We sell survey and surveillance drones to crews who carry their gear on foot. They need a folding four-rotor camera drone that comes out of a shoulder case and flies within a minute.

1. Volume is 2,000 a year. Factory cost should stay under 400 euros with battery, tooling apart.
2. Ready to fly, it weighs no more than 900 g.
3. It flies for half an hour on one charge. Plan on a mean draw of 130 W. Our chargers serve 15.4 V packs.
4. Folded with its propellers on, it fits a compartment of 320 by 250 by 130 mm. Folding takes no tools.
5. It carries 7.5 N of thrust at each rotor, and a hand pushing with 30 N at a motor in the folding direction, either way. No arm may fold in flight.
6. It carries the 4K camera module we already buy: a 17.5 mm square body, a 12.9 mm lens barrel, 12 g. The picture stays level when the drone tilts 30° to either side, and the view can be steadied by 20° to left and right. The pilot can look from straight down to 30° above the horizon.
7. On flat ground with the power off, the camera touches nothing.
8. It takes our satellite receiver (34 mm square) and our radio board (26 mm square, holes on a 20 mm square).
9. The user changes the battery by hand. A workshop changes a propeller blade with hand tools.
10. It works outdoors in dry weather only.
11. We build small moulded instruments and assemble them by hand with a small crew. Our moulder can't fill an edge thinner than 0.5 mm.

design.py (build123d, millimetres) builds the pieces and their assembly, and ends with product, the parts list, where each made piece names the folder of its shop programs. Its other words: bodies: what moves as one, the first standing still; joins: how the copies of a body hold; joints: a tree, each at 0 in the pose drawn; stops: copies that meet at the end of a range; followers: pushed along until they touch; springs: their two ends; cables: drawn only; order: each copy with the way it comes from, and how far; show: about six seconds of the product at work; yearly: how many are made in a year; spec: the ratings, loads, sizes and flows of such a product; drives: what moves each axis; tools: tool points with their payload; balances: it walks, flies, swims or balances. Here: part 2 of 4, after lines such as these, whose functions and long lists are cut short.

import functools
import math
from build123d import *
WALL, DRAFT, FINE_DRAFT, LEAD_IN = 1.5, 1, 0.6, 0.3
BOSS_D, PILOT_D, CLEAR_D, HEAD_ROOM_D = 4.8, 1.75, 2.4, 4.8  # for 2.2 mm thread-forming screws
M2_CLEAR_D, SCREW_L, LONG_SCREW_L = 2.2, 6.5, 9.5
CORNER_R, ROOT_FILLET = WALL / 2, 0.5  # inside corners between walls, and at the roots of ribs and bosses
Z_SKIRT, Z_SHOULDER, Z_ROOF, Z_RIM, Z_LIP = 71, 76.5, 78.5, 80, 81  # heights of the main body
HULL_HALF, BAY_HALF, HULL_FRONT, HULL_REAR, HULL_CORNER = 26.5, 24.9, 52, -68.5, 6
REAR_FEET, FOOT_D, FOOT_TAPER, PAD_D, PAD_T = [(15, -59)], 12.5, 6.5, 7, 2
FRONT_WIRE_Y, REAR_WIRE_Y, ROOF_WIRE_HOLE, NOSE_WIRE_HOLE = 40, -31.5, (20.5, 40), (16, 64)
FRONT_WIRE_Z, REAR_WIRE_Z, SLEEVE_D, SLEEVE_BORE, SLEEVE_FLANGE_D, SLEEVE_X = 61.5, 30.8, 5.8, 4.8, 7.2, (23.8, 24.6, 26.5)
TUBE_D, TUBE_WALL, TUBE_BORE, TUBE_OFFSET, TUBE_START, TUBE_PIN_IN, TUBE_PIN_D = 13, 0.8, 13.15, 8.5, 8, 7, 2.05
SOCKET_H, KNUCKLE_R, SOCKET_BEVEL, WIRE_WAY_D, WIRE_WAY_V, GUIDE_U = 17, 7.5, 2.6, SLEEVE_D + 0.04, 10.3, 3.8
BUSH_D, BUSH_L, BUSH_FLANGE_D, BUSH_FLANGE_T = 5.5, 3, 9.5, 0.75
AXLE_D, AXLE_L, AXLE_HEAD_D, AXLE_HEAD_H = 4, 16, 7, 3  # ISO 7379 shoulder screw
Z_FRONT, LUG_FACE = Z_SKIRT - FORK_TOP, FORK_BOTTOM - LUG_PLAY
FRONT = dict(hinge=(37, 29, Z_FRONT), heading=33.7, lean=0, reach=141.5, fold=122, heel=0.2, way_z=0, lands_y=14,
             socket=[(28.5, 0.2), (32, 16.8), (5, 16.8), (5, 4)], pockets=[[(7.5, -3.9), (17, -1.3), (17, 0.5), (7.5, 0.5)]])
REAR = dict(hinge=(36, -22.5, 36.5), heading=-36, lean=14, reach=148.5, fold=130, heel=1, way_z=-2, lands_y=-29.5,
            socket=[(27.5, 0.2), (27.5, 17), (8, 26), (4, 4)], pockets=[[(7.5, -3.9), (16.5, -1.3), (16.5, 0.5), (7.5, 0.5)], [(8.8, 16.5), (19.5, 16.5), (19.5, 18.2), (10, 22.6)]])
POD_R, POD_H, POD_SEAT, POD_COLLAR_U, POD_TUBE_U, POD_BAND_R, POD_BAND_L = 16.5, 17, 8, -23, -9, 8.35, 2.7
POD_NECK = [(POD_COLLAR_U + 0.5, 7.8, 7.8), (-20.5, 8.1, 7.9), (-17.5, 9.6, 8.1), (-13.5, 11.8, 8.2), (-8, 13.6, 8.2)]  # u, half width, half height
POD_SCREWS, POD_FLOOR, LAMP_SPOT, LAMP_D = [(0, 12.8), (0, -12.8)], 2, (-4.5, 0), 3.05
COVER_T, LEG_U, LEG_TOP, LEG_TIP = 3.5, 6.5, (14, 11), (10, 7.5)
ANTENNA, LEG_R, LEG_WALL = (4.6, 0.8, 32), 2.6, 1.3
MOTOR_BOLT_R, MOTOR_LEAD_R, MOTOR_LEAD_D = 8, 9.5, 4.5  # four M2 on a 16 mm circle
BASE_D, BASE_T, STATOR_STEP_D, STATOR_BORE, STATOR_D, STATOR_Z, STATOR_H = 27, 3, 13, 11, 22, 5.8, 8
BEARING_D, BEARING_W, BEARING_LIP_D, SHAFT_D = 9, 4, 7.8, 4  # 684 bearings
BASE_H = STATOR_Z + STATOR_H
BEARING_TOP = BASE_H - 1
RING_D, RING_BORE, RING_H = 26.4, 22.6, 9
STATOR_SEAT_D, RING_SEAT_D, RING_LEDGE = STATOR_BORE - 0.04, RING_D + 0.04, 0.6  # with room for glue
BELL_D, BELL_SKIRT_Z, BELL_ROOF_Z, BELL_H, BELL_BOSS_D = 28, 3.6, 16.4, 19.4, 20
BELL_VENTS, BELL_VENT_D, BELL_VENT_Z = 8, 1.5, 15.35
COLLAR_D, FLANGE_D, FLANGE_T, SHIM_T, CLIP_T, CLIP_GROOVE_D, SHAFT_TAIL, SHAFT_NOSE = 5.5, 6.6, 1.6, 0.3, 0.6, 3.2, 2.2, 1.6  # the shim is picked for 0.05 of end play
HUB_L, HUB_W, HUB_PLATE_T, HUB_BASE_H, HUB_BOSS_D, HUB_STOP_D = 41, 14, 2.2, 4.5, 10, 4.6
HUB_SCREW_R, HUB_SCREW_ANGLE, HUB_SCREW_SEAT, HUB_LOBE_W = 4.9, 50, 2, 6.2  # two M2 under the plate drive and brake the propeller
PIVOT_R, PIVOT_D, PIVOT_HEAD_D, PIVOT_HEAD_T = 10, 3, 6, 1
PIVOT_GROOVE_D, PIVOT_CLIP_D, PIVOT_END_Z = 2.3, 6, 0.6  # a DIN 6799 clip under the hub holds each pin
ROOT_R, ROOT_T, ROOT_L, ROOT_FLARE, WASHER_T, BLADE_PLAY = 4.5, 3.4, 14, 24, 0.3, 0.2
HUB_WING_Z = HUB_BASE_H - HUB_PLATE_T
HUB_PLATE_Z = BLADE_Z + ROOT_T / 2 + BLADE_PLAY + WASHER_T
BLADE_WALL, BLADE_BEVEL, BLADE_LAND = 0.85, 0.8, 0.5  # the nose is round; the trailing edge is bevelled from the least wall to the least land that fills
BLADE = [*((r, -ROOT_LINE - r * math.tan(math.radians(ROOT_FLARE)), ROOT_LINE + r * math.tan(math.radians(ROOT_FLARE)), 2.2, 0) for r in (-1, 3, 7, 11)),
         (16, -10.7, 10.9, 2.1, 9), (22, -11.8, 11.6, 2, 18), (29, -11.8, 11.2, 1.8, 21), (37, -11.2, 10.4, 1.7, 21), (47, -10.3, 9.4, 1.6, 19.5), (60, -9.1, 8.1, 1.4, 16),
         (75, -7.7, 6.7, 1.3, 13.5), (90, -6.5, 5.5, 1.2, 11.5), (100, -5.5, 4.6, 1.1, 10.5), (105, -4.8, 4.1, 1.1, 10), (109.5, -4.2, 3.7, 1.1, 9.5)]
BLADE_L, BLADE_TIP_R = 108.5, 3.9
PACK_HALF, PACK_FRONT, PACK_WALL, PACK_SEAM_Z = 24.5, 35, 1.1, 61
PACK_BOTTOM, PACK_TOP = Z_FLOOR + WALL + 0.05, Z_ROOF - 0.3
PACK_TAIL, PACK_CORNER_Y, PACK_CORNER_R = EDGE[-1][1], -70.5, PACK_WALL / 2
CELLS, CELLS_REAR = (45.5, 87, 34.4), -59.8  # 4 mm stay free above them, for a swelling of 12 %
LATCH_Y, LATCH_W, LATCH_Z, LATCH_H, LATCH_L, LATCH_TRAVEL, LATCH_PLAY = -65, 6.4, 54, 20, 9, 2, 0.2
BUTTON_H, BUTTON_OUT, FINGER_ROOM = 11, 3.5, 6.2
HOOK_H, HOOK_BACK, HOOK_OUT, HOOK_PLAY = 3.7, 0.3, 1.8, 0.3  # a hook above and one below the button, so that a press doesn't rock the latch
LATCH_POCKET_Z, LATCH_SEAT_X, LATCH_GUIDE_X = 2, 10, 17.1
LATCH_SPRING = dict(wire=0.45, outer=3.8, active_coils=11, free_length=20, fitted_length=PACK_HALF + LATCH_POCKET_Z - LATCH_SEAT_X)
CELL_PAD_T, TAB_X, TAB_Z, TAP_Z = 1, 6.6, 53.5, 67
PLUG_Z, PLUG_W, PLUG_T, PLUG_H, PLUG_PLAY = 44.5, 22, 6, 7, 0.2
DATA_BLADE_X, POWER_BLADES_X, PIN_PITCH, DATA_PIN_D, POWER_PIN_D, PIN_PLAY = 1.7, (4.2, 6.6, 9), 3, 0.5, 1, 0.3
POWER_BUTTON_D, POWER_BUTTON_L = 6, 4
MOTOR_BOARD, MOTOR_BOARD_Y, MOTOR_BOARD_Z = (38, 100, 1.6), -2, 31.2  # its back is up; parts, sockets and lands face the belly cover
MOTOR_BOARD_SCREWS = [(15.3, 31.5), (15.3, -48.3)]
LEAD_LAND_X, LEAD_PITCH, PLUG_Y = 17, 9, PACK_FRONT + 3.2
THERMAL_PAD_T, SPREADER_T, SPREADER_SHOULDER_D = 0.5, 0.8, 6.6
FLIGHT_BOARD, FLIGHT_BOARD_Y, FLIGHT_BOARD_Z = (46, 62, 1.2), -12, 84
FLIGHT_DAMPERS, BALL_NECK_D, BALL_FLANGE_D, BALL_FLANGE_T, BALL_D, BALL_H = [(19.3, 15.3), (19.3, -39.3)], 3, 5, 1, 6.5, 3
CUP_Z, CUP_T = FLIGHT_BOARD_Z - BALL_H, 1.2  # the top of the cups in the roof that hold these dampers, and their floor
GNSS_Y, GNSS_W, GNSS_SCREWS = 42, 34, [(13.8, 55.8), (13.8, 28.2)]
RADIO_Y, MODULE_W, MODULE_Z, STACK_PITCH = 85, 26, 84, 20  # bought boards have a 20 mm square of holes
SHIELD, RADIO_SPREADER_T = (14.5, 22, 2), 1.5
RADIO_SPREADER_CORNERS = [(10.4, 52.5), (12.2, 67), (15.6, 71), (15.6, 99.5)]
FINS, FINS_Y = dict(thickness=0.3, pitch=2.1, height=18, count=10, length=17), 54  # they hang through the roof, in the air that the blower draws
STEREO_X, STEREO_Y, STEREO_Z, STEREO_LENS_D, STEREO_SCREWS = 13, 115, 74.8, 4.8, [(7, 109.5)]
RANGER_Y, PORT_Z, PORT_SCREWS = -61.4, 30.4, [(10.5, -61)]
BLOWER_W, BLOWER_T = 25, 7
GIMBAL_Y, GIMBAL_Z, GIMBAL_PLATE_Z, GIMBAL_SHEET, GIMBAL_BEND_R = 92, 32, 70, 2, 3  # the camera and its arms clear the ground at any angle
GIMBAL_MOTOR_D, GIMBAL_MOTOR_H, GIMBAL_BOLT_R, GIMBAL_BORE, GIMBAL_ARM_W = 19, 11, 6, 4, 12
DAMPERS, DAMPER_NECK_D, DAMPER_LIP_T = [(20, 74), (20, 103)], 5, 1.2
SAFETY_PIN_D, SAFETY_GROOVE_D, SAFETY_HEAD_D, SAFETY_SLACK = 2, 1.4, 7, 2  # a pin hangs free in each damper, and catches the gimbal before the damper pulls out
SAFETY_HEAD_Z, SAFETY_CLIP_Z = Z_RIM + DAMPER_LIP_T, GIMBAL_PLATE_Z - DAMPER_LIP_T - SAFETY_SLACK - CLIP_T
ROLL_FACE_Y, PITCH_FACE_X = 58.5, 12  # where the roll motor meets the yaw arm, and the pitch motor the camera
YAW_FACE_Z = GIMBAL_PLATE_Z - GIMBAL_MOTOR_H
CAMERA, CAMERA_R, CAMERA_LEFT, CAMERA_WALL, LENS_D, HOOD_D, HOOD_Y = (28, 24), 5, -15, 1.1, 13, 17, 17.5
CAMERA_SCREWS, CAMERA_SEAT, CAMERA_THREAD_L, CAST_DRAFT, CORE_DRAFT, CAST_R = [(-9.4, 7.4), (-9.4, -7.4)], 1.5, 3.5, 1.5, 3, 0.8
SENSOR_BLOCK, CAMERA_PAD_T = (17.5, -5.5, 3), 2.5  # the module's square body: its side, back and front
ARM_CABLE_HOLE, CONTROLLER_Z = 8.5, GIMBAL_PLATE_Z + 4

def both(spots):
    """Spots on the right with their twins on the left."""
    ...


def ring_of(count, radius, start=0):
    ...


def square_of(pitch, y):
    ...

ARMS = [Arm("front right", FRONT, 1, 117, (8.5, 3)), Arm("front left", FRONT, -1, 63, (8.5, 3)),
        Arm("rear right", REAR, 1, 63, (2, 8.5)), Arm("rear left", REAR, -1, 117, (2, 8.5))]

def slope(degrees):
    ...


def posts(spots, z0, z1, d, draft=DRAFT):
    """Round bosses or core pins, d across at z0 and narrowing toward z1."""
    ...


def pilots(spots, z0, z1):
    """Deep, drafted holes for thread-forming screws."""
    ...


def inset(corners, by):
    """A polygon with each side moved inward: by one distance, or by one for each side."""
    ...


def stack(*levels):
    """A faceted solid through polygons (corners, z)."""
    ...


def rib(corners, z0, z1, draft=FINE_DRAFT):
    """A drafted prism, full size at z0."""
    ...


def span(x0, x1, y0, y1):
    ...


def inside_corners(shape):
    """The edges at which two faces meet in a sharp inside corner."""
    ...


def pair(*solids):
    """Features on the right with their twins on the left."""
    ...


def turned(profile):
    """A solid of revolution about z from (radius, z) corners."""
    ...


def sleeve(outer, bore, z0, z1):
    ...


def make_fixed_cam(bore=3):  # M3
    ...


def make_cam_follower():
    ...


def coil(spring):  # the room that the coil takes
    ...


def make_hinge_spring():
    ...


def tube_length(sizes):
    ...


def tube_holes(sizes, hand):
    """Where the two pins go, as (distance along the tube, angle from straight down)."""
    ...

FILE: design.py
def tube(sizes, hand):
    with BuildPart() as part:
        with BuildSketch(Plane.YZ):
            Circle(TUBE_D / 2)
            Circle(TUBE_D / 2 - TUBE_WALL, mode=Mode.SUBTRACT)
        extrude(amount=tube_length(sizes))
        for u, angle in tube_holes(sizes, hand):
            with Locations(Location((u, 0, 0), (angle, 0, 0))):
                Cylinder(TUBE_PIN_D / 2, TUBE_D, align=(Align.CENTER, Align.CENTER, Align.MAX), mode=Mode.SUBTRACT)
    return part.part


def make_front_tube():
    return tube(FRONT, 1)


def make_rear_right_tube():
    return tube(REAR, -1)


def make_rear_left_tube():
    return tube(REAR, 1)


POD_PIN_U = POD_TUBE_U - TUBE_PIN_IN + 2


def pod_bore():
    """What the mould's slide forms: the tube's seat with its lead-in and its stop lip."""
    seat = turned([(0, POD_COLLAR_U), (TUBE_BORE / 2 + 0.45, POD_COLLAR_U), (TUBE_BORE / 2 + 0.15, POD_COLLAR_U + 0.3), (TUBE_BORE / 2, POD_TUBE_U),
                   (TUBE_D / 2 - 1.2, POD_TUBE_U), (TUBE_D / 2 - 1.2, POD_TUBE_U + 1.6), (0, POD_TUBE_U + 1.6)])
    return seat.moved(Rot(0, 90, 0))


def make_pod():
    half, ceiling, sleeve_r = POD_H / 2, POD_SEAT - POD_FLOOR, 7.9
    with BuildPart() as pod:
        add(posts([(0, 0)], 0, half, 2 * POD_R, 2) + posts([(0, 0)], 0, -half, 2 * POD_R, 2))
        fillet(pod.edges().group_by(Axis.Z)[-1], 1.5)
        for u, wide, high in POD_NECK:
            with BuildSketch(Plane.YZ.offset(u)):
                Ellipse(wide, high) if wide > high else Ellipse(wide + 0.01, high)
        loft()
        with BuildSketch(Plane.YZ.offset(POD_COLLAR_U)):  # band round the tube's mouth
            Circle(POD_BAND_R)
        extrude(amount=POD_BAND_L)
        add(posts([(0, 0)], -half, ceiling, 2 * (POD_R - 1.7)), mode=Mode.SUBTRACT)
        add(posts([(0, 0)], half, POD_SEAT, BASE_D + 0.2, 0), mode=Mode.SUBTRACT)  # the motor's register
        # tube sleeve and cover bosses inside
        with BuildSketch(Plane.YZ.offset(POD_TUBE_U + 1.1)):
            with BuildLine():
                ThreePointArc((-sleeve_r, 0), (0, -sleeve_r), (sleeve_r, 0))
                Polyline((sleeve_r, 0), (sleeve_r + 0.2, ceiling + 0.5), (-sleeve_r - 0.2, ceiling + 0.5), (-sleeve_r, 0))
            make_face()
        saddle = extrude(amount=-8, mode=Mode.PRIVATE) & posts([(0, 0)], ceiling + 1, -half, 2 * POD_R - 2, 0)[0]
        add(saddle - Solid.make_box(5, 30, 30, Plane((POD_TUBE_U + 1.1, -15, ceiling + 0.5))).moved(Pos(0, 0, -30)).rotate(Axis((POD_TUBE_U + 1.1, 0, ceiling + 0.5), (0, 1, 0)), FINE_DRAFT))
        add(posts(POD_SCREWS, ceiling, -half, BOSS_D + 0.2, FINE_DRAFT))
        add(pod_bore(), mode=Mode.SUBTRACT)
        add(pilots(POD_SCREWS, -half, 0.5) + posts([(POD_PIN_U, 0)], -half, -5, TUBE_PIN_D, 0), mode=Mode.SUBTRACT)
        with BuildSketch(Plane.XY.offset(ceiling)):
            Circle(BEARING_LIP_D / 2)
            with PolarLocations(MOTOR_BOLT_R, 4, 45):
                Circle(M2_CLEAR_D / 2)
            with Locations((MOTOR_LEAD_R, 0)):
                Circle(MOTOR_LEAD_D / 2)
        extrude(amount=POD_FLOOR, mode=Mode.SUBTRACT)
    return pod.part


LEG_TIP_Z = PAD_T + POD_H / 2 - Z_FRONT


def leg_form(wall, z0, z1):
    """The front leg's outside, or its hollow, under the pod's rim."""
    def level(z):
        a, b = ((top + (low - top) * z / LEG_TIP_Z) / 2 - wall for top, low in zip(LEG_TOP, LEG_TIP))
        plan = Face(Wire.make_polygon([(x, y, z) for x, y in span(LEG_U - a, LEG_U + a, -b, b)]))
        return plan.fillet_2d(LEG_R - wall + b - (LEG_TIP[1] / 2 - wall), plan.vertices()).outer_wire()
    return Solid.make_loft([level(z0), level(z1)], ruled=True)


def pod_cover(leg):
    radius = POD_R - POD_H / 2 * slope(2)
    with BuildPart() as cover:
        add(posts([(0, 0)], 0, -COVER_T, 2 * radius, 5))
        fillet(cover.edges().group_by(Axis.Z)[0], 1)
        if leg:
            add(leg_form(0, -2.5, LEG_TIP_Z))
        add(posts([(0, 0)], 0, 1.3 - COVER_T, 2 * radius - 2.8, 5), mode=Mode.SUBTRACT)
        add(posts(POD_SCREWS, 1 - COVER_T, 0, HEAD_ROOM_D + 1.6) + posts([LAMP_SPOT], 1 - COVER_T, -0.5, LAMP_D + 2.4))
        if leg:
            add(leg_form(LEG_WALL, -1, LEG_TIP_Z + 1.5), mode=Mode.SUBTRACT)
        add(posts(POD_SCREWS, -COVER_T, -1.5, HEAD_ROOM_D - 0.3) + posts(POD_SCREWS, -COVER_T, 0, CLEAR_D, 0), mode=Mode.SUBTRACT)
        add(posts([LAMP_SPOT], -COVER_T, 0, LAMP_D, 0), mode=Mode.SUBTRACT)
    return cover.part


def make_front_foot():
    return pod_cover(True)


def make_lamp_cover():
    return pod_cover(False)


# ================================================================ motors; z from the underside of the base
def make_motor_base():
    seat = STATOR_SEAT_D / 2
    with BuildPart() as base:
        with BuildSketch(Plane.XZ):
            Polygon((BEARING_D / 2 + 0.3, 0), (BASE_D / 2 - 0.3, 0), (BASE_D / 2, 0.3), (BASE_D / 2, BASE_T), (STATOR_STEP_D / 2, BASE_T), (STATOR_STEP_D / 2, STATOR_Z),
                    (seat, STATOR_Z), (seat, BASE_H - 0.3), (seat - 0.3, BASE_H), (BEARING_LIP_D / 2, BASE_H), (BEARING_LIP_D / 2, BEARING_TOP),
                    (BEARING_D / 2, BEARING_TOP), (BEARING_D / 2, 0.3), align=None)
        revolve(axis=Axis.Z)
        with PolarLocations(MOTOR_BOLT_R, 4, 45):
            Cylinder(2 / 2, 2 * BASE_T, mode=Mode.SUBTRACT)  # M2
        with Locations((MOTOR_LEAD_R, 0)):
            Cylinder(MOTOR_LEAD_D / 2, 2 * BASE_T, mode=Mode.SUBTRACT)
    return base.part


RING_Z = STATOR_Z + (STATOR_H - RING_H) / 2
BELL_OUTSIDE = [(BELL_BOSS_D / 2 - 1.5, BELL_H), (BELL_BOSS_D / 2 - 1.2, BELL_H - 0.3), (BELL_BOSS_D / 2 - 0.3, BELL_H - 0.3), (BELL_BOSS_D / 2, BELL_H - 0.8),
                (BELL_D / 2 - 0.4, BELL_H - 1.2), (BELL_D / 2, BELL_H - 1.6)]
HUB_SCREWS = ring_of(2, HUB_SCREW_R, HUB_SCREW_ANGLE)


def make_motor_bell():
    seat = RING_SEAT_D / 2
    with BuildPart() as bell:
        with BuildSketch(Plane.XZ):
            Polygon((SHAFT_D / 2, BELL_H), *BELL_OUTSIDE, (BELL_D / 2, BELL_SKIRT_Z), (seat + 0.3, BELL_SKIRT_Z), (seat, BELL_SKIRT_Z + 0.3), (seat, RING_Z + RING_H),
                    (seat - RING_LEDGE, RING_Z + RING_H), (seat - RING_LEDGE, BELL_ROOF_Z), (SHAFT_D / 2 + 0.3, BELL_ROOF_Z), (SHAFT_D / 2, BELL_ROOF_Z + 0.3), align=None)
        revolve(axis=Axis.Z)
        with Locations((0, 0, BELL_VENT_Z)):  # cooling vents
            with PolarLocations(BELL_D / 2, BELL_VENTS):
                Cylinder(BELL_VENT_D / 2, 5, rotation=(0, 90, 0), mode=Mode.SUBTRACT)
        add(posts(HUB_SCREWS, BELL_H, BELL_ROOF_Z, 2, 0), mode=Mode.SUBTRACT)  # M2
    return bell.part


SHAFT_PRESS = 0.03
SHAFT_TOP, GROOVE_Z = BELL_H + SHAFT_NOSE, -SHIM_T - CLIP_T - 0.05


def make_motor_shaft():  # its nose centres the propeller
    r, press = SHAFT_D / 2, (SHAFT_D + SHAFT_PRESS) / 2
    with BuildPart() as shaft:
        with BuildSketch(Plane.XZ):
            Polygon((0, -SHAFT_TAIL), (r - 0.3, -SHAFT_TAIL), (r, 0.3 - SHAFT_TAIL), (r, GROOVE_Z), (CLIP_GROOVE_D / 2, GROOVE_Z), (CLIP_GROOVE_D / 2, -SHIM_T), (r, -SHIM_T),
                    (r, BEARING_TOP), (COLLAR_D / 2, BEARING_TOP), (COLLAR_D / 2, BELL_ROOF_Z - FLANGE_T), (FLANGE_D / 2, BELL_ROOF_Z - FLANGE_T), (FLANGE_D / 2, BELL_ROOF_Z),
                    (press, BELL_ROOF_Z), (press, BELL_H - 0.4), (r, BELL_H - 0.1),
                    (r, SHAFT_TOP - 0.4), (r - 0.4, SHAFT_TOP), (0, SHAFT_TOP), align=None)
        revolve(axis=Axis.Z)
    return shaft.part


SPACER_D, SPACER_BORE, SPACER_L = BEARING_D - 0.1, 7.2, BEARING_TOP - 2 * BEARING_W


def make_bearing_spacer():
    with BuildPart() as spacer:
        with BuildSketch():
            Circle(SPACER_D / 2)
            Circle(SPACER_BORE / 2, mode=Mode.SUBTRACT)
        extrude(amount=SPACER_L)
    return spacer.part


# ================================================================ propellers
AEROFOIL = {0: 0, 0.15: 0.73, 0.33: 1, 0.6: 0.7, 0.8: 0.3, 1: 0}  # from the nose's centre to the bevel: share of the way, share of the belly


def camber_line(trailing, leading, thick, angle):
    """Points (y, z, thickness) along the middle of a blade's section: the nose, the body's stations, the trailing edge."""
    chord, camber, nose = leading - trailing, 0.035 * min(angle / 10, 1), leading - BLADE_WALL / 2
    height = lambda y: y * slope(angle) + camber * (4 * (leading - y) * (y - trailing) / chord - 0.6 * chord)
    body = [(nose + (trailing + BLADE_BEVEL - nose) * share, BLADE_WALL + (thick - BLADE_WALL) * belly) for share, belly in AEROFOIL.items()]
    return [(leading, height(nose), 0), *((y, height(y), t) for y, t in body), (trailing, height(trailing), BLADE_LAND)]


def aerofoil(r, *sizes):
    """The blade's section at r: a cambered wing with a round nose and a bevelled trailing edge."""
    nose, *body, tail = [(Vector(r, y, z), t / 2) for y, z, t in camber_line(*sizes)]
    across = Vector(0, 0, 1).rotate(Axis.X, sizes[-1])
    upper, lower = ([middle + across * side * half for middle, half in body] for side in (1, -1))
    bevel = [upper[-1], *(tail[0] + Vector(0, 0, side * tail[1]) for side in (1, -1)), lower[-1]]
    return Wire([Edge.make_spline(upper, parameters=list(AEROFOIL)), *map(Edge.make_line, bevel, bevel[1:]),
                 Edge.make_spline(lower[::-1], parameters=[1 - share for share in reversed(AEROFOIL)]), Edge.make_three_point_arc(lower[0], nose[0], upper[0])])


def blade(spin):
    with BuildPart() as part:
        add(Solid.make_loft([aerofoil(*row) for row in BLADE]))
        with BuildSketch(Plane.XY.offset(-10)):  # rounded tip
            with Locations((BLADE_L - BLADE_TIP_R - 1, -0.3)):
                Rectangle(12, 16, align=(Align.MIN, Align.CENTER))
                Ellipse(BLADE_TIP_R + 1, BLADE_TIP_R + 1.1, mode=Mode.SUBTRACT)
        extrude(amount=20, mode=Mode.SUBTRACT)
        with BuildSketch():  # root pad
            Circle(ROOT_R)
            Polygon((0, -ROOT_R), (ROOT_L, 0.7 - ROOT_R), (ROOT_L, ROOT_R - 0.7), (0, ROOT_R), align=None)
        extrude(amount=ROOT_T / 2, both=True)
        Cylinder((PIVOT_D + BLADE_PLAY) / 2, 2 * ROOT_T, mode=Mode.SUBTRACT)
        if spin < 0:
            mirror(about=Plane.XZ, mode=Mode.REPLACE)
    return part.part


def make_anticlockwise_blade():
    return blade(1)


def make_clockwise_blade():
    return blade(-1)


def hub_plan(length, width):
    """A bar with gently bowed sides and round ends."""
    x, r = length / 2 - 0.37 * width, 0.37 * width
    a, b = (x + 0.2 * r, 0.98 * r), (x + 0.2 * r, -0.98 * r)
    arcs = [(a, (x + r, 0), b), (b, (0, -width / 2), (-b[0], b[1])), ((-b[0], b[1]), (-x - r, 0), (-a[0], a[1])), ((-a[0], a[1]), (0, width / 2), a)]
    return Face(Wire([Edge.make_three_point_arc(*arc) for arc in arcs[::-1]]))


def make_hub_plate():
    with BuildPart() as plate:
        extrude(hub_plan(HUB_L, HUB_W), HUB_PLATE_T, dir=(0, 0, 1))
        fillet(plate.edges().group_by(Axis.Z)[-1], 0.6)
        add(posts([(0, 0)], 0, HUB_BASE_H - HUB_PLATE_Z, HUB_STOP_D + 0.04))  # stands on the base, and stops the blades
        add(posts([(0, 0)], HUB_BASE_H - HUB_PLATE_Z, 0, 2.2), mode=Mode.SUBTRACT)
        with Locations(*((x, 0, HUB_PLATE_T) for x in (PIVOT_R, -PIVOT_R))):
            CounterBoreHole(PIVOT_D / 2 + 0.075, PIVOT_HEAD_D / 2 + 0.2, PIVOT_HEAD_T)
    return plate.part


def make_hub_base():
    with BuildPart() as base:
        with BuildSketch(Plane.XY.offset(HUB_WING_Z)):  # boss, with a lobe round each screw
            Circle(HUB_BOSS_D / 2)
            SlotCenterToCenter(2 * HUB_SCREW_R, HUB_LOBE_W, rotation=HUB_SCREW_ANGLE)
        extrude(amount=-HUB_WING_Z)
        with BuildSketch(Plane.XY.offset(HUB_WING_Z)):  # wings
            add(hub_plan(2 * PIVOT_R + 10, HUB_W - 2))
            SlotCenterToCenter(2 * HUB_SCREW_R, HUB_LOBE_W, rotation=HUB_SCREW_ANGLE)
        extrude(amount=HUB_PLATE_T, dir=(0, 0, 1))
        add(posts([(0, 0)], 0, SHAFT_NOSE + 0.3, SHAFT_D + 0.06, 0) + posts([(0, 0)], 0, LEAD_IN, SHAFT_D + 0.06 + 2 * LEAD_IN, 45), mode=Mode.SUBTRACT)
        with Locations((0, 0, HUB_BASE_H)):
            with Locations(*HUB_SCREWS):
                CounterBoreHole(M2_CLEAR_D / 2, 4.3 / 2, HUB_BASE_H - HUB_SCREW_SEAT)
            with Locations((PIVOT_R, 0), (-PIVOT_R, 0)):
                Hole(PIVOT_D / 2 + 0.075)
    return base.part


PIVOT_CLIP_Z = HUB_WING_Z - CLIP_T - 0.05  # the underside of the clip, and of its groove


def pivot_profile(grooved=True):
    """The pin from its tail to its head, with its groove or as headed; z from the top of the bell."""
    r, floor, top = PIVOT_D / 2, PIVOT_GROOVE_D / 2, HUB_PLATE_Z + HUB_PLATE_T
    groove = [(r, PIVOT_CLIP_Z), (floor, PIVOT_CLIP_Z), (floor, HUB_WING_Z), (r, HUB_WING_Z)] if grooved else []
    return [(0, PIVOT_END_Z), (r - LEAD_IN, PIVOT_END_Z), (r, PIVOT_END_Z + LEAD_IN), *groove, (r, top - PIVOT_HEAD_T), (PIVOT_HEAD_D / 2, top - PIVOT_HEAD_T),
            (PIVOT_HEAD_D / 2, top - 0.1), (PIVOT_HEAD_D / 2 - 0.3, top + 0.2), (0, top + 0.2)]


def make_pivot_pin():
    with BuildPart() as pin:
        add(turned(pivot_profile()))
    return pin.part


# ================================================================ battery
def pack_form(wall, z):
    """The battery's outside, or what lies wall inside it, from its seam to z."""
    def level(height):
        step = wall + abs(height - PACK_SEAM_Z) * slope(FINE_DRAFT)
        x, corner, front = PACK_HALF - step, PACK_CORNER_Y + step, PACK_FRONT - step
        tail = Edge.make_three_point_arc((-x, corner, height), (0, PACK_TAIL + step, height), (x, corner, height))
        plan = Face(Wire([tail, *Wire.make_polygon([(x, corner, height), (x, front, height), (-x, front, height), (-x, corner, height)], close=False).edges()]))
        return plan.fillet_2d(2 - step, plan.vertices()).outer_wire()
    return Solid.make_loft([level(PACK_SEAM_Z), level(z)], ruled=True)


def plug_window(length=3):
    return Solid.make_box(PLUG_W - 2, length, PLUG_H - 1, Plane((1 - PLUG_W / 2, PACK_FRONT - 2, PLUG_Z - PLUG_H / 2 + 0.5)))


def pack_openings(z):
    """The latches' openings from the seam to z, and the power button's hole."""
    wide = LATCH_W / 2 + 0.15 + abs(z - PACK_SEAM_Z) * slope(FINE_DRAFT) / 2
    button = Solid.make_cylinder(POWER_BUTTON_D / 2, 4, Plane((0, PACK_TAIL - 1, PACK_SEAM_Z), z_dir=(0, 1, 0)))
    return [*pair(rib(span(PACK_HALF - 2, PACK_HALF + 2, LATCH_Y - wide, LATCH_Y + wide), PACK_SEAM_Z, z)), button]

def pack_half(z):
    """The case or the lid, whose outer face lies at z."""
    up = math.copysign(1, z - PACK_SEAM_Z)
    inner, latch_edge, bulkhead = z - up * PACK_WALL, LATCH_Z + up * (LATCH_H / 2 + LATCH_PLAY), LATCH_Y + LATCH_W / 2 + 0.15
    stop_x, within = PACK_HALF - PACK_WALL - 1.3 - LATCH_TRAVEL, pack_form(PACK_WALL / 2, z - up * PACK_WALL / 2)
    with BuildPart() as half:
        add(pack_form(0, z))
        fillet(half.edges().group_by(Axis.Z)[-1 if up > 0 else 0], PACK_CORNER_R + PACK_WALL)
        add(pack_form(PACK_WALL, inner), mode=Mode.SUBTRACT)
        # bulkhead behind the cells, and the ribs that guide and stop the latches
        guide_x = (LATCH_GUIDE_X - 1.35, LATCH_GUIDE_X + 0.15) if up < 0 else (LATCH_GUIDE_X - 1.2, LATCH_GUIDE_X)
        ribs = [rib(span(-30, 30, bulkhead - 0.1, bulkhead + 1.35), inner, PACK_SEAM_Z)]
        ribs += pair(*(rib(span(*x, PACK_TAIL, bulkhead + 0.5), inner, latch_edge) for x in ((stop_x - 1.2, stop_x), guide_x)))
        if up < 0:  # guides behind the latches over their whole travel, seats of the springs, and ribs that take a finger's push on the power button
            ribs += pair(rib(span(*guide_x, PACK_TAIL, LATCH_Y - LATCH_W / 2 - 0.05), inner, PACK_SEAM_Z))
            ribs += pair(rib(span(LATCH_SEAT_X - 1.2, LATCH_SEAT_X + 1.6, PACK_TAIL, bulkhead + 0.5), inner, LATCH_Z + 3),
                         rib(span(2, 3.4, PACK_TAIL + POWER_BUTTON_L - 0.1, bulkhead + 0.5), inner, PACK_SEAM_Z - 1))
        add([feature & within for feature in ribs])
        if up > 0:  # tongues that locate the lid for welding
            x, y = PACK_HALF - PACK_WALL - 0.05, PACK_FRONT - PACK_WALL - 0.05
            tongues = [[(x, y - 3), (x, y - 0.9), (x - 0.9, y), (x - 3, y)], span(5, 8, PACK_TAIL + PACK_WALL + 0.3, PACK_TAIL + PACK_WALL + 1.5)]
            add(pair(*(rib(plan, PACK_SEAM_Z, PACK_SEAM_Z - 1.5, 3) + rib(inset(plan, -0.3), PACK_SEAM_Z, inner + 0.3, -FINE_DRAFT) for plan in tongues)))
        fillet(inside_corners(half.part).filter_by(lambda edge: any(abs(end.Z - inner) < 0.01 for end in edge.vertices())), PACK_CORNER_R)
        if up < 0:
            seat = LATCH_SPRING["outer"] / 2 + 0.15
            add(pair(rib(span(LATCH_SEAT_X - 0.04, LATCH_SEAT_X + 3, LATCH_Y - seat, LATCH_Y + seat), LATCH_Z + 3, LATCH_Z - seat)) + [plug_window()], mode=Mode.SUBTRACT)
        else:  # the way for the button's lead
            add(rib(span(-2.5, 2.5, bulkhead - 1, bulkhead + 2.5), PACK_SEAM_Z, inner), mode=Mode.SUBTRACT)
        add(pack_openings(latch_edge), mode=Mode.SUBTRACT)
    return half.part


def make_battery_case():
    return pack_half(PACK_BOTTOM)


def make_battery_lid():
    return pack_half(PACK_TOP)


def make_battery_latch():
    """z points out of the battery from its side face, x ahead. Body and button are of one width, so that no shoulder can lodge behind the wall."""
    w, h, b, flange = LATCH_W / 2, LATCH_H / 2, BUTTON_H / 2, -PACK_WALL - 0.2
    with BuildPart() as latch:
        add(rib(span(-w, w, -h, h), flange - 1.1, 0, 0))
        add(rib(span(-w, w, -h, h), flange - 1.1, -LATCH_L))
        add(rib(span(PACK_CORNER_R - w, w - PACK_CORNER_R, -h - 1.5, h + 1.5), flange, flange - 1.1, 0))  # its lips clear the case's rounded corners
        add(rib(span(-w, w, -b, b), 0, BUTTON_OUT))
        fillet(latch.edges().group_by(Axis.Z)[-1], 0.6)
        for y0, y1 in ((h - HOOK_H, h), (-h, HOOK_H - h)):  # hooks with their lead-in
            add(stack((span(-HOOK_BACK, w, y0, y1), 0), (span(-HOOK_BACK, 0.4, y0, y1), HOOK_OUT)))
        add([rib(span(1 - w, w - 1, 1.2 - h, h - 1.2), -LATCH_L, -1.5), rib(span(1.15 - w, w - 1.15, 1.2 - b, b - 1.2), -1.5, LATCH_POCKET_Z)], mode=Mode.SUBTRACT)
        add(posts([(0, 0)], LATCH_POCKET_Z, 0, LATCH_SPRING["outer"] - 2 * LATCH_SPRING["wire"] - 0.5, 3))  # the spring's spigot
    return latch.part


def make_latch_spring():
    return coil(LATCH_SPRING)


# ================================================================ boards
def plate(size, radius, holes, hole_d):
    with BuildPart() as part:
        with BuildSketch():
            RectangleRounded(size[0], size[1], radius)
            with Locations(*holes):
                Circle(hole_d / 2, mode=Mode.SUBTRACT)
        extrude(amount=size[2])
    return part.part


BOARD_R = 2
MOTOR_BOARD_HOLES = [(x, y - MOTOR_BOARD_Y) for x, y in both(MOTOR_BOARD_SCREWS)]
FLIGHT_BOARD_HOLES = [(x, y - FLIGHT_BOARD_Y) for x, y in both(FLIGHT_DAMPERS)]
DATA_PINS, POWER_PINS = both([(DATA_BLADE_X, 0)]), both([(x, end * PIN_PITCH / 2) for x in POWER_BLADES_X for end in (-1, 1)])  # from the middle of the battery's plug
SPREADER_Y = sum(y for x, y in MOTOR_BOARD_SCREWS) / 2
SPREADER = (MOTOR_BOARD[0], MOTOR_BOARD_SCREWS[0][1] - MOTOR_BOARD_SCREWS[1][1] + 8.4, SPREADER_T)


def plug_pins(y, z0, z1, more=0.0):
    return [pin for spots, d in ((DATA_PINS, DATA_PIN_D), (POWER_PINS, POWER_PIN_D)) for pin in posts([(a, y + b) for a, b in spots], z0, z1, d + more, 0)]


def make_motor_board():
    with BuildPart() as board:
        add(plate(MOTOR_BOARD, BOARD_R, MOTOR_BOARD_HOLES, CLEAR_D))
        add(plug_pins(PLUG_Y - MOTOR_BOARD_Y, 0, MOTOR_BOARD[2], PIN_PLAY), mode=Mode.SUBTRACT)
    return board.part


def make_flight_board():
    return plate(FLIGHT_BOARD, BOARD_R, FLIGHT_BOARD_HOLES, BALL_NECK_D)


def make_heat_spreader():  # the hull's bosses pass through it, so that no screw touches it
    with BuildPart() as spreader:
        with BuildSketch():
            RectangleRounded(*SPREADER[:2], BOARD_R)
            with Locations((0, PLUG_Y - SPREADER_Y)):
                RectangleRounded(PLUG_W + 1, PLUG_T + 3, 0.5, mode=Mode.SUBTRACT)
            with Locations(*((x, y - SPREADER_Y) for x, y in both(MOTOR_BOARD_SCREWS))):
                Circle((BOSS_D + 0.5) / 2, mode=Mode.SUBTRACT)
        extrude(amount=SPREADER_T)
    return spreader.part


def make_radio_spreader():  # leads the radio's heat to its fins, and shuts their window in the roof
    with BuildPart() as spreader:
        with BuildSketch() as plan:
            Polygon(*RADIO_SPREADER_CORNERS, *((-x, y) for x, y in RADIO_SPREADER_CORNERS[::-1]), align=None)
            fillet(plan.vertices(), 1)
            with Locations(*square_of(STACK_PITCH, RADIO_Y)):
                Circle(BOSS_D / 2 + ROOT_FILLET + 0.05, mode=Mode.SUBTRACT)
        extrude(amount=RADIO_SPREADER_T)
    return spreader.part


def make_radio_fins():  # a folded strip
    t, pitch, height = FINS["thickness"], FINS["pitch"], FINS["height"]
    with BuildPart() as fins:
        with BuildSketch(Plane.XZ):
            with Locations(*((k * pitch, height / 2) for k in range(FINS["count"]))):
                Rectangle(t, height)
            with Locations(*(((k + 0.5) * pitch, t / 2 if k % 2 else height - t / 2) for k in range(FINS["count"] - 1))):
                Rectangle(pitch, t)
        extrude(amount=-FINS["length"])
    return fins.part


# ================================================================ gimbal
PLATE_EAR_R = 5
PLATE_CORNERS = [(14, 106), (DAMPERS[1][0] + PLATE_EAR_R, DAMPERS[1][1] + PLATE_EAR_R + 1), (DAMPERS[1][0] + PLATE_EAR_R, DAMPERS[1][1] - PLATE_EAR_R - 1), (15, 92), (15, 85),
                 (DAMPERS[0][0] + PLATE_EAR_R, DAMPERS[0][1] + PLATE_EAR_R + 1), (DAMPERS[0][0] + PLATE_EAR_R, DAMPERS[0][1] - PLATE_EAR_R - 1), (14.5, DAMPERS[0][1] - PLATE_EAR_R - 1), (11, 75)]
GIMBAL_BOLTS = ring_of(3, GIMBAL_BOLT_R)
YAW_ARM = (GIMBAL_Y - ROLL_FACE_Y, YAW_FACE_Z - GIMBAL_Z)
ROLL_ARM = (PITCH_FACE_X + GIMBAL_MOTOR_H, GIMBAL_Y - ROLL_FACE_Y - GIMBAL_MOTOR_H)


def gimbal_plate_plan(tapped=True):
    with BuildSketch() as plan:
        Polygon(*PLATE_CORNERS[::-1], *((-x, y) for x, y in PLATE_CORNERS), align=None)
        fillet(plan.vertices(), 4)
        with Locations(*both(DAMPERS)):
            Circle(DAMPER_NECK_D / 2, mode=Mode.SUBTRACT)
        with Locations((0, GIMBAL_Y)):
            Circle(GIMBAL_BORE / 2, mode=Mode.SUBTRACT)
            with PolarLocations(GIMBAL_BOLT_R, 3, 90):
                Circle(CLEAR_D / 2, mode=Mode.SUBTRACT)
        if tapped:
            with Locations(*square_of(STACK_PITCH, GIMBAL_Y)):
                Circle(2 / 2, mode=Mode.SUBTRACT)  # M2
    return plan.sketch


def make_gimbal_plate():
    with BuildPart() as part:
        extrude(gimbal_plate_plan(), GIMBAL_SHEET, dir=(0, 0, 1))
    return part.part


def motor_pad(length):
    """A round motor seat with its bolt holes, and a strip of that length along x."""
    with BuildSketch() as pad:
        Circle(GIMBAL_MOTOR_D / 2)
        Rectangle(length, GIMBAL_ARM_W, align=(Align.MIN, Align.CENTER))
        fillet([v for v in pad.vertices() if abs(abs(v.Y) - GIMBAL_ARM_W / 2) < 0.01 and v.X < length - 1], 3)
        Circle(GIMBAL_BORE / 2, mode=Mode.SUBTRACT)
        with PolarLocations(GIMBAL_BOLT_R, 3, 180):
            Circle(CLEAR_D / 2, mode=Mode.SUBTRACT)
    return pad.sketch


def gimbal_arm(out, up):
    """An L with a motor seat on each leg: the second leg's inner face lies at out, its seat at the height up."""
    outer = GIMBAL_BEND_R + GIMBAL_SHEET
    upright = Plane((out, 0, up), x_dir=(0, 0, -1), z_dir=(1, 0, 0))
    with BuildPart() as arm:
        extrude(motor_pad(out - GIMBAL_BEND_R), GIMBAL_SHEET, dir=(0, 0, 1))
        with BuildSketch(Plane.YZ.offset(out - GIMBAL_BEND_R)):
            Rectangle(GIMBAL_ARM_W, GIMBAL_SHEET, align=(Align.CENTER, Align.MIN))
        revolve(axis=Axis((out - GIMBAL_BEND_R, 0, outer), (0, -1, 0)), revolution_arc=90)
        extrude(upright * motor_pad(up - outer), GIMBAL_SHEET, dir=(1, 0, 0))
        with Locations(upright * Pos(up - ARM_CABLE_HOLE, 0)):
            Cylinder(GIMBAL_BORE / 2, 3 * GIMBAL_SHEET, mode=Mode.SUBTRACT)
    return arm.part


def make_yaw_arm():
    return gimbal_arm(*YAW_ARM)


def make_roll_arm():
    return gimbal_arm(*ROLL_ARM)


def camera_form(wall, z):
    """The camera housing's outside, or what lies wall inside it, from its seam to z; x looks ahead, y up."""
    def level(height):
        step = wall + abs(height) * slope(CORE_DRAFT if wall else CAST_DRAFT)
        plan = Face(Wire.make_polygon([(x, y, height) for x, y in span(step - CAMERA[0] / 2, CAMERA[0] / 2 - step, step - CAMERA[1] / 2, CAMERA[1] / 2 - step)]))
        return plan.fillet_2d(CAMERA_R - step, plan.vertices()).outer_wire()
    return Solid.make_loft([level(0), level(z)], ruled=True)


def lens_bore():
    return Solid.make_cylinder(LENS_D / 2, HOOD_Y - 11.5, Plane((11.5, 0, 0), z_dir=(1, 0, 0)))


def camera_wells(z, more=0.0):
    """The cored wells of the two screws: for their heads in the cover, behind their threads in the housing."""
    floor, d = (CAMERA_THREAD_L, 3.6) if z > 0 else (-CAMERA_SEAT, 4.3)
    return posts(CAMERA_SCREWS, z, floor - math.copysign(more / 2, z), d + more + 2 * abs(z - floor) * slope(CORE_DRAFT), CORE_DRAFT)


def camera_half(z, drilled):
    """The housing or the cover, whose outer face lies at z; their metal is the camera's heat sink."""
    up = math.copysign(1, z)
    inner, outer_end = z - up * CAMERA_WALL, -1 if up > 0 else 0
    hood = turned([(0, 13.2), (HOOD_D / 2 + 0.6, 13.2), (HOOD_D / 2 - 0.6, HOOD_Y - 0.3), (LENS_D / 2, HOOD_Y), (0, HOOD_Y)]).moved(Rot(0, 90, 0))
    with BuildPart() as room:
        add(camera_form(CAMERA_WALL, inner))
        for x, y in CAMERA_SCREWS:  # the screws' bosses fill the two rear corners
            for height in (0, inner):
                r = (2.9 if up > 0 else 3.2) + abs(height) * slope(CORE_DRAFT)
                with BuildSketch(Plane.XY.offset(height)):
                    with Locations((x - 3, y + math.copysign(3, y))):
                        RectangleRounded(2 * r + 6, 2 * r + 6, r)
            loft(ruled=True, mode=Mode.SUBTRACT)
        fillet(room.edges().group_by(Axis.Z)[outer_end], 0.5)
    with BuildPart() as half:
        add(camera_form(0, z))
        fillet(half.edges().group_by(Axis.Z)[outer_end], CAST_R)
        add(hood & Solid.make_box(40, 40, 20, Plane((-20, -20, min(0, 20 * up)))))
        add([room.part, lens_bore(), *camera_wells(z)], mode=Mode.SUBTRACT)
        if up > 0:  # the cable's hole
            add(posts([(0, 0)], inner, z, GIMBAL_BORE + 0.1, CORE_DRAFT), mode=Mode.SUBTRACT)
        if drilled:  # M2 and the pitch motor's bolts in the housing, clearance in the cover
            add(posts(CAMERA_SCREWS, 0, z, 2, 0) + posts(GIMBAL_BOLTS, inner, z, M2_CLEAR_D, 0) if up > 0 else posts(CAMERA_SCREWS, 0, z, CLEAR_D, 0), mode=Mode.SUBTRACT)
    return half.part


def make_camera_housing(drilled=True):
    return camera_half(PITCH_FACE_X, drilled)


def make_camera_cover(drilled=True):
    return camera_half(CAMERA_LEFT, drilled)


# ================================================================ bought parts
def solid_of(*parts, less=()):
    with BuildPart() as part:
        add(list(parts))
        if less:
            add(list(less), mode=Mode.SUBTRACT)
    return part.part


def slab(x, y, z0, z1, centre=(0, 0)):
    return Solid.make_box(x, y, z1 - z0, Plane((centre[0] - x / 2, centre[1] - y / 2, z0)))


def pan_screw(d, length, head_d, head_h, tip_d, tip_l):
    shape = turned([(0, -length), (tip_d / 2, -length), (d / 2, tip_l - length), (d / 2, 0), (head_d / 2, 0), (head_d / 2, 0.55 * head_h), (0.32 * head_d, head_h), (0, head_h)])
    return solid_of(shape, less=[slab(0.5 * head_d, 0.5, head_h / 2, head_h), slab(0.5, 0.5 * head_d, head_h / 2, head_h)])


def make_tapping_screw(length):
    return pan_screw(2.2, length, 4.2, 1.83, 0.4, 1.76)


def make_machine_screw():
    return pan_screw(2, 5, 4, 1.6, 1.5, 0.24)


AXLE_THREAD_L = 7


def make_hinge_screw():  # ISO 7379, 4 mm shoulder, M3
    r, head, end = AXLE_D / 2 - 0.01, AXLE_HEAD_D / 2, -AXLE_L - AXLE_THREAD_L
    shape = turned([(0, end), (1.2, end), (1.5, end + 0.3), (1.5, -AXLE_L), (r - 0.2, -AXLE_L), (r, 0.2 - AXLE_L), (r, 0), (head, 0), (head, AXLE_HEAD_H - 0.3), (head - 0.3, AXLE_HEAD_H), (0, AXLE_HEAD_H)])
    return solid_of(shape, less=[rib(ring_of(6, 1.15), AXLE_HEAD_H, 1, 0)])


def make_lead_guide():  # its rounded mouth is what the leads run over as the arm folds
    with BuildPart() as guide:
        add(sleeve(SLEEVE_D, SLEEVE_BORE, 0, TUBE_START - GUIDE_U))
        fillet(guide.edges().filter_by(GeomType.CIRCLE).group_by(SortBy.RADIUS)[0], 0.4)
    return guide.part


def make_hinge_bush():
    return solid_of(sleeve(BUSH_FLANGE_D, AXLE_D + 0.05, 0, BUSH_FLANGE_T), sleeve(BUSH_D, AXLE_D + 0.05, 0, BUSH_L))


TUBE_PIN_L = 4


def make_tube_pin():
    return solid_of(turned([(0, 0), (0.8, 0), (1, 0.2), (1, TUBE_PIN_L - 0.2), (0.8, TUBE_PIN_L), (0, TUBE_PIN_L)]))


def make_stator():  # twelve wound teeth
    top, r = STATOR_Z + STATOR_H, STATOR_D / 2
    shoes = sleeve(STATOR_D, STATOR_D - 1.6, STATOR_Z, top).cut(*(slab(3, 1.2, STATOR_Z, top, (r, 0)).rotate(Axis.Z, 30 * k + 15) for k in range(12)))
    coils = [slab(3.6, 3.2, STATOR_Z - 2, top + 2, (r - 2.45, 0)).rotate(Axis.Z, 30 * k) for k in range(12)]
    return solid_of(sleeve(14, STATOR_BORE, STATOR_Z, top), *coils, *shoes.solids())


def make_magnet_ring():  # fourteen magnets in a steel ring
    gaps = [slab(2.4, 1, RING_Z, RING_Z + RING_H, (RING_BORE / 2 - 0.1, 0)).rotate(Axis.Z, 360 * k / 14) for k in range(14)]
    return solid_of(sleeve(RING_D, RING_BORE, RING_Z, RING_Z + RING_H), less=gaps)


def make_clip(outer, groove):  # DIN 6799
    return solid_of(sleeve(outer, groove, 0, CLIP_T), less=[rib([(0, -0.4 * groove), (4, -0.6 * groove), (4, 0.6 * groove), (0, 0.4 * groove)], 0, CLIP_T, 0)])


def make_lamp():
    return solid_of(turned([(0, 0), (1.9, 0), (1.9, 1), (1.5, 1), (1.5, 3.7), (1.3, 4.45), (0.75, 5), (0, 5.2)]), *(slab(0.5, 0.5, -4, 0, (x, 0)) for x in (1.25, -1.25)))


def make_pad():
    return solid_of(turned([(0, 0), (PAD_D / 2, 0), (PAD_D / 2 - 0.6, -PAD_T), (0, -PAD_T)]))


def make_cells():
    with BuildPart() as cells:
        with Locations(*((0, 0, CELLS[2] * (k + 0.5) / 4) for k in range(4))):
            Box(CELLS[0], CELLS[1], CELLS[2] / 4)
        fillet(cells.edges().filter_by(Axis.Y), 1.5)
    return cells.part


BLADE_CONTACTS, CONTACT = both([(x, PACK_FRONT - 2.6) for x in (DATA_BLADE_X, *POWER_BLADES_X)]), (0.8, 5.6, 4.5)
CELLS_FRONT, CELLS_Z = CELLS_REAR + CELLS[1], PACK_BOTTOM + PACK_WALL


def tab_slots():
    """Through the cell pad and the management board: for the stack's two end tabs, and for its three taps and the thermistor's lead."""
    return [slab(width, 6, z - 0.6, z + 0.6, (x, CELLS_FRONT)) for x, z, width in ((TAB_X, TAB_Z, 8), (-TAB_X, TAB_Z, 8), (0, TAP_Z, 20))]


def make_cell_pad():
    return solid_of(slab(43, CELL_PAD_T, CELLS_Z + 0.3, CELLS_Z + CELLS[2] - 0.3, (0, CELLS_FRONT + CELL_PAD_T / 2)), less=tab_slots())


def make_management_board():
    back, low = CELLS_FRONT + CELL_PAD_T, CELLS_Z + 1
    slots = [slab(CONTACT[0], CONTACT[1] + 0.4, PLUG_Z - 2.5, PLUG_Z + 2.5, spot) for spot in BLADE_CONTACTS]
    return solid_of(slab(42, 1, low, low + 32, (0, back + 0.5)), slab(PLUG_W, 4.3, PLUG_Z - PLUG_H / 2, PLUG_Z + PLUG_H / 2, (0, back + 3.15)),
                    *(slab(6, 1.2, TAB_Z + 2.5, TAB_Z + 8.5, (x, back + 1.6)) for x in (-14, -6, 6, 14)), less=slots + tab_slots())


def make_battery_plug():  # fourteen pins through the motor board locate it and take the pack's push
    body = slab(PLUG_W, PLUG_T, MOTOR_BOARD_Z, PLUG_Z + PLUG_H / 2, (0, PLUG_Y))
    return solid_of(body, *plug_pins(PLUG_Y, MOTOR_BOARD_Z, MOTOR_BOARD_Z - MOTOR_BOARD[2] - 1),
                    *(slab(*CONTACT[:2], PLUG_Z - CONTACT[2] / 2, PLUG_Z + CONTACT[2] / 2, spot) for spot in BLADE_CONTACTS))


def make_power_button():  # z points into the battery
    return solid_of(Solid.make_cylinder(POWER_BUTTON_D / 2, 1.5), slab(7.5, 7.5, 1.3, POWER_BUTTON_L))


def make_blower():  # z points out of its inlet, y up
    with BuildPart() as blower:
        with BuildSketch():
            RectangleRounded(BLOWER_W, BLOWER_W, 1)
        extrude(amount=BLOWER_T / 2, both=True)
        add([sleeve(19, 9, 1 - BLOWER_T / 2, BLOWER_T / 2), slab(18, 12, 1 - BLOWER_T / 2, BLOWER_T / 2 - 1, (0, -10))], mode=Mode.SUBTRACT)
        add([slab(4.6, 0.5, -1.8, 2.4, (6.7, 0)).rotate(Axis.Z, 30 * k) for k in range(12)] + [Solid.make_cylinder(4.5, BLOWER_T - 1, Plane((0, 0, -BLOWER_T / 2)))])
    return blower.part


GROMMET_LIP, GROMMET_NECK_D, GROMMET_BORE, MODULE_T = 0.45, 4.4, 3.2, 1.2
GROMMET_H = 2 * GROMMET_LIP + MODULE_T  # as squeezed from 2.4, down to its sleeve


def make_satellite_module():
    board = plate((GNSS_W, GNSS_W, MODULE_T), 3, [(x, y - GNSS_Y) for x, y in both(GNSS_SCREWS)], GROMMET_NECK_D)
    return solid_of(board, slab(20, 20, MODULE_T, MODULE_T + 4), slab(14, 18, -2.2, 0))


def make_grommet():
    return solid_of(sleeve(GROMMET_NECK_D, GROMMET_BORE, 0, GROMMET_H), sleeve(6.2, GROMMET_BORE, 0, GROMMET_LIP), sleeve(6.2, GROMMET_BORE, GROMMET_H - GROMMET_LIP, GROMMET_H))


def make_radio_module():
    return solid_of(plate((MODULE_W, MODULE_W, MODULE_T), 2, square_of(STACK_PITCH, 0), CLEAR_D), slab(*SHIELD[:2], -SHIELD[2], MODULE_T + SHIELD[2]))


def make_gimbal_controller():  # with its four soldered spacers
    holes, foot = square_of(STACK_PITCH, 0), GIMBAL_PLATE_Z + GIMBAL_SHEET - CONTROLLER_Z
    return solid_of(plate((MODULE_W, MODULE_W, 1), 2, holes, CLEAR_D) - Solid.make_cylinder(3, 1), *(sleeve(4, CLEAR_D, foot, 0).moved(Pos(*spot)) for spot in holes),
                    *(slab(5, 5, 1, 2, spot) for spot in ((-8, 0), (8, 0), (0, 8), (0, -8))))


def make_stereo_camera():
    lenses = [Solid.make_cylinder(STEREO_LENS_D / 2, 6, Plane((x, STEREO_Y + 1, STEREO_Z), z_dir=(0, 1, 0))) for x in (STEREO_X, -STEREO_X)]
    return solid_of(slab(34, 5, STEREO_Z - 3.3, Z_ROOF, (0, STEREO_Y - 0.5)), slab(20, 6, Z_ROOF - 1.5, Z_ROOF, (0, STEREO_SCREWS[0][1])), *lenses,
                    less=posts(both(STEREO_SCREWS), Z_ROOF - 1.5, Z_ROOF, CLEAR_D, 0))


def make_range_sensor():
    with BuildPart() as sensor:
        add([slab(14, 8, 0, 1), slab(6, 4, 1, 2.5)])
        with BuildSketch():
            SlotOverall(10, 5)
        extrude(amount=-1.1)
    return sensor.part


def make_service_port():  # USB-C under the board, a card slot on it
    with BuildPart() as port:
        add(plate((26, 10, 1), 1, [(x, 0) for x, y in both(PORT_SCREWS)], CLEAR_D).moved(Pos(0, PORT_SCREWS[0][1], PORT_Z - 1)))
        add(slab(12.4, 12, PORT_Z, PORT_Z + 1.6, (0, HULL_REAR + 6.4)))
        with BuildSketch(Plane.XZ.offset(-HULL_REAR - 0.3)):
            with Locations((0, PORT_Z - 2.55)):
                SlotOverall(8.9, 3.2)
                SlotOverall(8.3, 2.6, mode=Mode.SUBTRACT)
        extrude(amount=-7.3)
        add(slab(11.2, 8, PORT_Z + 0.3, PORT_Z + 1.3, (0, HULL_REAR + 4)), mode=Mode.SUBTRACT)
    return port.part


def make_damper():  # z from the top of the gimbal plate
    neck, gap = DAMPER_NECK_D / 2, Z_ROOF - GIMBAL_PLATE_Z - GIMBAL_SHEET
    lower = [(1.2, -GIMBAL_SHEET - DAMPER_LIP_T), (3, -GIMBAL_SHEET - DAMPER_LIP_T), (3.4, -GIMBAL_SHEET), (neck, -GIMBAL_SHEET), (neck, 0), (3.4, 0), (4.3, 1.6), (4.6, gap / 2)]
    upper = [(4.3, gap - 1.6), (3.4, gap), (neck, gap), (neck, gap + WALL), (3.4, gap + WALL), (3, gap + WALL + DAMPER_LIP_T), (1.2, gap + WALL + DAMPER_LIP_T), (1.2, gap - 0.5), (3.4, gap / 2), (1.2, 0.5)]
    return solid_of(turned(lower + upper))


def make_safety_pin():
    r, floor, head, groove = SAFETY_PIN_D / 2, SAFETY_GROOVE_D / 2, SAFETY_HEAD_D / 2, (SAFETY_CLIP_Z, SAFETY_CLIP_Z + CLIP_T + 0.05)
    tip, top = SAFETY_CLIP_Z - SAFETY_PIN_D, SAFETY_HEAD_Z + 1
    return solid_of(turned([(0, tip), (r / 2, tip), (r, tip + r / 2), (r, groove[0]), (floor, groove[0]), (floor, groove[1]), (r, groove[1]),
                            (r, SAFETY_HEAD_Z), (head, SAFETY_HEAD_Z), (head, top), (0, top)]))


def make_flight_damper():  # z from the top of its cup in the roof
    neck, flange, top = BALL_NECK_D / 2, BALL_FLANGE_D / 2, BALL_H + FLIGHT_BOARD[2]
    lower = [(0.7, -CUP_T - BALL_FLANGE_T), (flange - 0.4, -CUP_T - BALL_FLANGE_T), (flange, -CUP_T), (neck, -CUP_T), (neck, 0), (flange, 0), (BALL_D / 2, BALL_H / 2)]
    upper = [(flange, BALL_H), (neck, BALL_H), (neck, top), (flange, top), (flange - 0.4, top + BALL_FLANGE_T), (0.7, top + BALL_FLANGE_T), (0.7, BALL_H - 0.3), (flange, BALL_H / 2), (0.7, 0.3)]
    return solid_of(turned(lower + upper))


GIMBAL_BASE_T, GIMBAL_WEB_T = 3.6, 4.3


def make_gimbal_stator():
    return solid_of(sleeve(GIMBAL_MOTOR_D, GIMBAL_BORE, 0, GIMBAL_BASE_T), sleeve(15.5, GIMBAL_BORE, 0, GIMBAL_MOTOR_H - GIMBAL_WEB_T - 0.05), less=posts(GIMBAL_BOLTS, 0, GIMBAL_BASE_T, 2, 0))


def make_gimbal_rotor():
    web = GIMBAL_MOTOR_H - GIMBAL_WEB_T
    return solid_of(sleeve(GIMBAL_MOTOR_D, 15.6, GIMBAL_BASE_T + 0.2, GIMBAL_MOTOR_H), sleeve(GIMBAL_MOTOR_D, GIMBAL_BORE, web, GIMBAL_MOTOR_H), less=posts(GIMBAL_BOLTS, web, GIMBAL_MOTOR_H, 2, 0))


def make_camera_module():  # z looks ahead
    side, back, front = SENSOR_BLOCK
    barrel = turned([(0, front), (LENS_D / 2 - 0.05, front), (LENS_D / 2 - 0.05, HOOD_Y - 0.5), (5, HOOD_Y - 0.5), (4.5, HOOD_Y - 1.3), (2.5, HOOD_Y - 0.9), (0, HOOD_Y - 0.7)])
    return solid_of(slab(side, side, back, front), barrel)


def make_camera_pad():  # on the module's side, as thick as it is before the housing squeezes it
    side, back, front = SENSOR_BLOCK
    return solid_of(slab(side, CAMERA_PAD_T, back + 0.5, front, (0, (side + CAMERA_PAD_T) / 2)))


# ================================================================ where the pieces go
def frame(origin, x, z):
    return Plane(origin, x_dir=x, z_dir=z).location


FLIP = Rot(180, 0, 0)
down_at = lambda spots, z: [Pos(x, y, z) for x, y in spots]  # screws driven from above
up_at = lambda spots, z: [Pos(x, y, z) * FLIP for x, y in spots]  # and from below
bolts_on = lambda face, grip: [face * Pos(x, y, -grip) * FLIP for x, y in GIMBAL_BOLTS]
rotor_face = lambda motor: motor * Pos(0, 0, GIMBAL_MOTOR_H) * FLIP

YAW_MOTOR = frame((0, GIMBAL_Y, GIMBAL_PLATE_Z), (0, 1, 0), (0, 0, -1))
ROLL_STATOR = frame((0, ROLL_FACE_Y, GIMBAL_Z), (0, 0, -1), (0, 1, 0))
ROLL_ROTOR = frame((0, ROLL_FACE_Y, GIMBAL_Z), (-1, 0, 0), (0, 1, 0))
PITCH_MOTOR = frame((ROLL_ARM[0], GIMBAL_Y, GIMBAL_Z), (0, 1, 0), (-1, 0, 0))
CAMERA_PLACE = frame((0, GIMBAL_Y, GIMBAL_Z), (0, 1, 0), (1, 0, 0))
YAW_ARM_PLACE = frame((0, GIMBAL_Y, YAW_FACE_Z), (0, -1, 0), (0, 0, -1))
ROLL_ARM_PLACE = frame((0, ROLL_FACE_Y + GIMBAL_MOTOR_H, GIMBAL_Z), (1, 0, 0), (0, 1, 0))
CABLE_HOLES = [Pos(0, GIMBAL_Y, GIMBAL_PLATE_Z), *(place * hole for place, (out, up) in ((YAW_ARM_PLACE, YAW_ARM), (ROLL_ARM_PLACE, ROLL_ARM))
                                                   for hole in (Location(), Pos(out, 0, ARM_CABLE_HOLE) * Rot(0, 90, 0), Pos(out, 0, up) * Rot(0, 90, 0))),
               CAMERA_PLACE * Pos(0, 0, PITCH_FACE_X - GIMBAL_SHEET)]
WIRE_NOTCHES = [Pos(0, y, z) * Rot(0, side * 90, 0) for y, z in ((FRONT_WIRE_Y, FRONT_WIRE_Z), (REAR_WIRE_Y, REAR_WIRE_Z)) for side in (1, -1)]
LATCH_PLACES = [frame((side * PACK_HALF, LATCH_Y, LATCH_Z), (0, 1, 0), (side, 0, 0)) for side in (1, -1)]
BOARD_FACE_Z = MOTOR_BOARD_Z - MOTOR_BOARD[2]
MODULE_PLACE = frame((0, GIMBAL_Y, GIMBAL_Z), (1, 0, 0), (0, 1, 0))
LEG_TAPER = math.degrees(math.atan((LEG_TOP[1] - LEG_TIP[1]) / 2 / -LEG_TIP_Z))
ANTENNA_PLACE = Pos(LEG_U, LEG_TIP[1] / 2 - LEG_WALL, PAD_T - Z_FRONT) * Rot(-LEG_TAPER, 0, 0) * Pos(0, -ANTENNA[1] / 2, 2)
PIVOTS = [pivot for arm in ARMS for pivot in arm.pivots]

if __name__ == "__main__":
    screw, long_screw, machine_screw = make_tapping_screw(SCREW_L), make_tapping_screw(LONG_SCREW_L), make_machine_screw()
    fixed_cam, follower, hinge_spring, hinge_screw, bush = make_fixed_cam(), make_cam_follower(), make_hinge_spring(), make_hinge_screw(), make_hinge_bush()
    front_tube, tube_pin, pod, foot, lamp_cover, lamp, pad = make_front_tube(), make_tube_pin(), make_pod(), make_front_foot(), make_lamp_cover(), make_lamp(), make_pad()
    base, bell, stator, magnets, spacer, clip = make_motor_base(), make_motor_bell(), make_stator(), make_magnet_ring(), make_bearing_spacer(), make_clip(7, CLIP_GROOVE_D)
    shaft, lead_guide, latch, flight_damper, camera_pad = make_motor_shaft(), make_lead_guide(), make_battery_latch(), make_flight_damper(), make_camera_pad()
    outer_ring, inner_ring, shim = solid_of(sleeve(BEARING_D, 5.7, 0, BEARING_W)), solid_of(sleeve(5.6, SHAFT_D, 0, BEARING_W)), solid_of(sleeve(5.6, SHAFT_D + 0.1, 0, SHIM_T))
    hub_base, hub_plate, pivot_pin, left_blade, right_blade = make_hub_base(), make_hub_plate(), make_pivot_pin(), make_clockwise_blade(), make_anticlockwise_blade()
    pivot_clip, washer = make_clip(PIVOT_CLIP_D, PIVOT_GROOVE_D), solid_of(sleeve(7, PIVOT_D + 0.1, 0, WASHER_T))
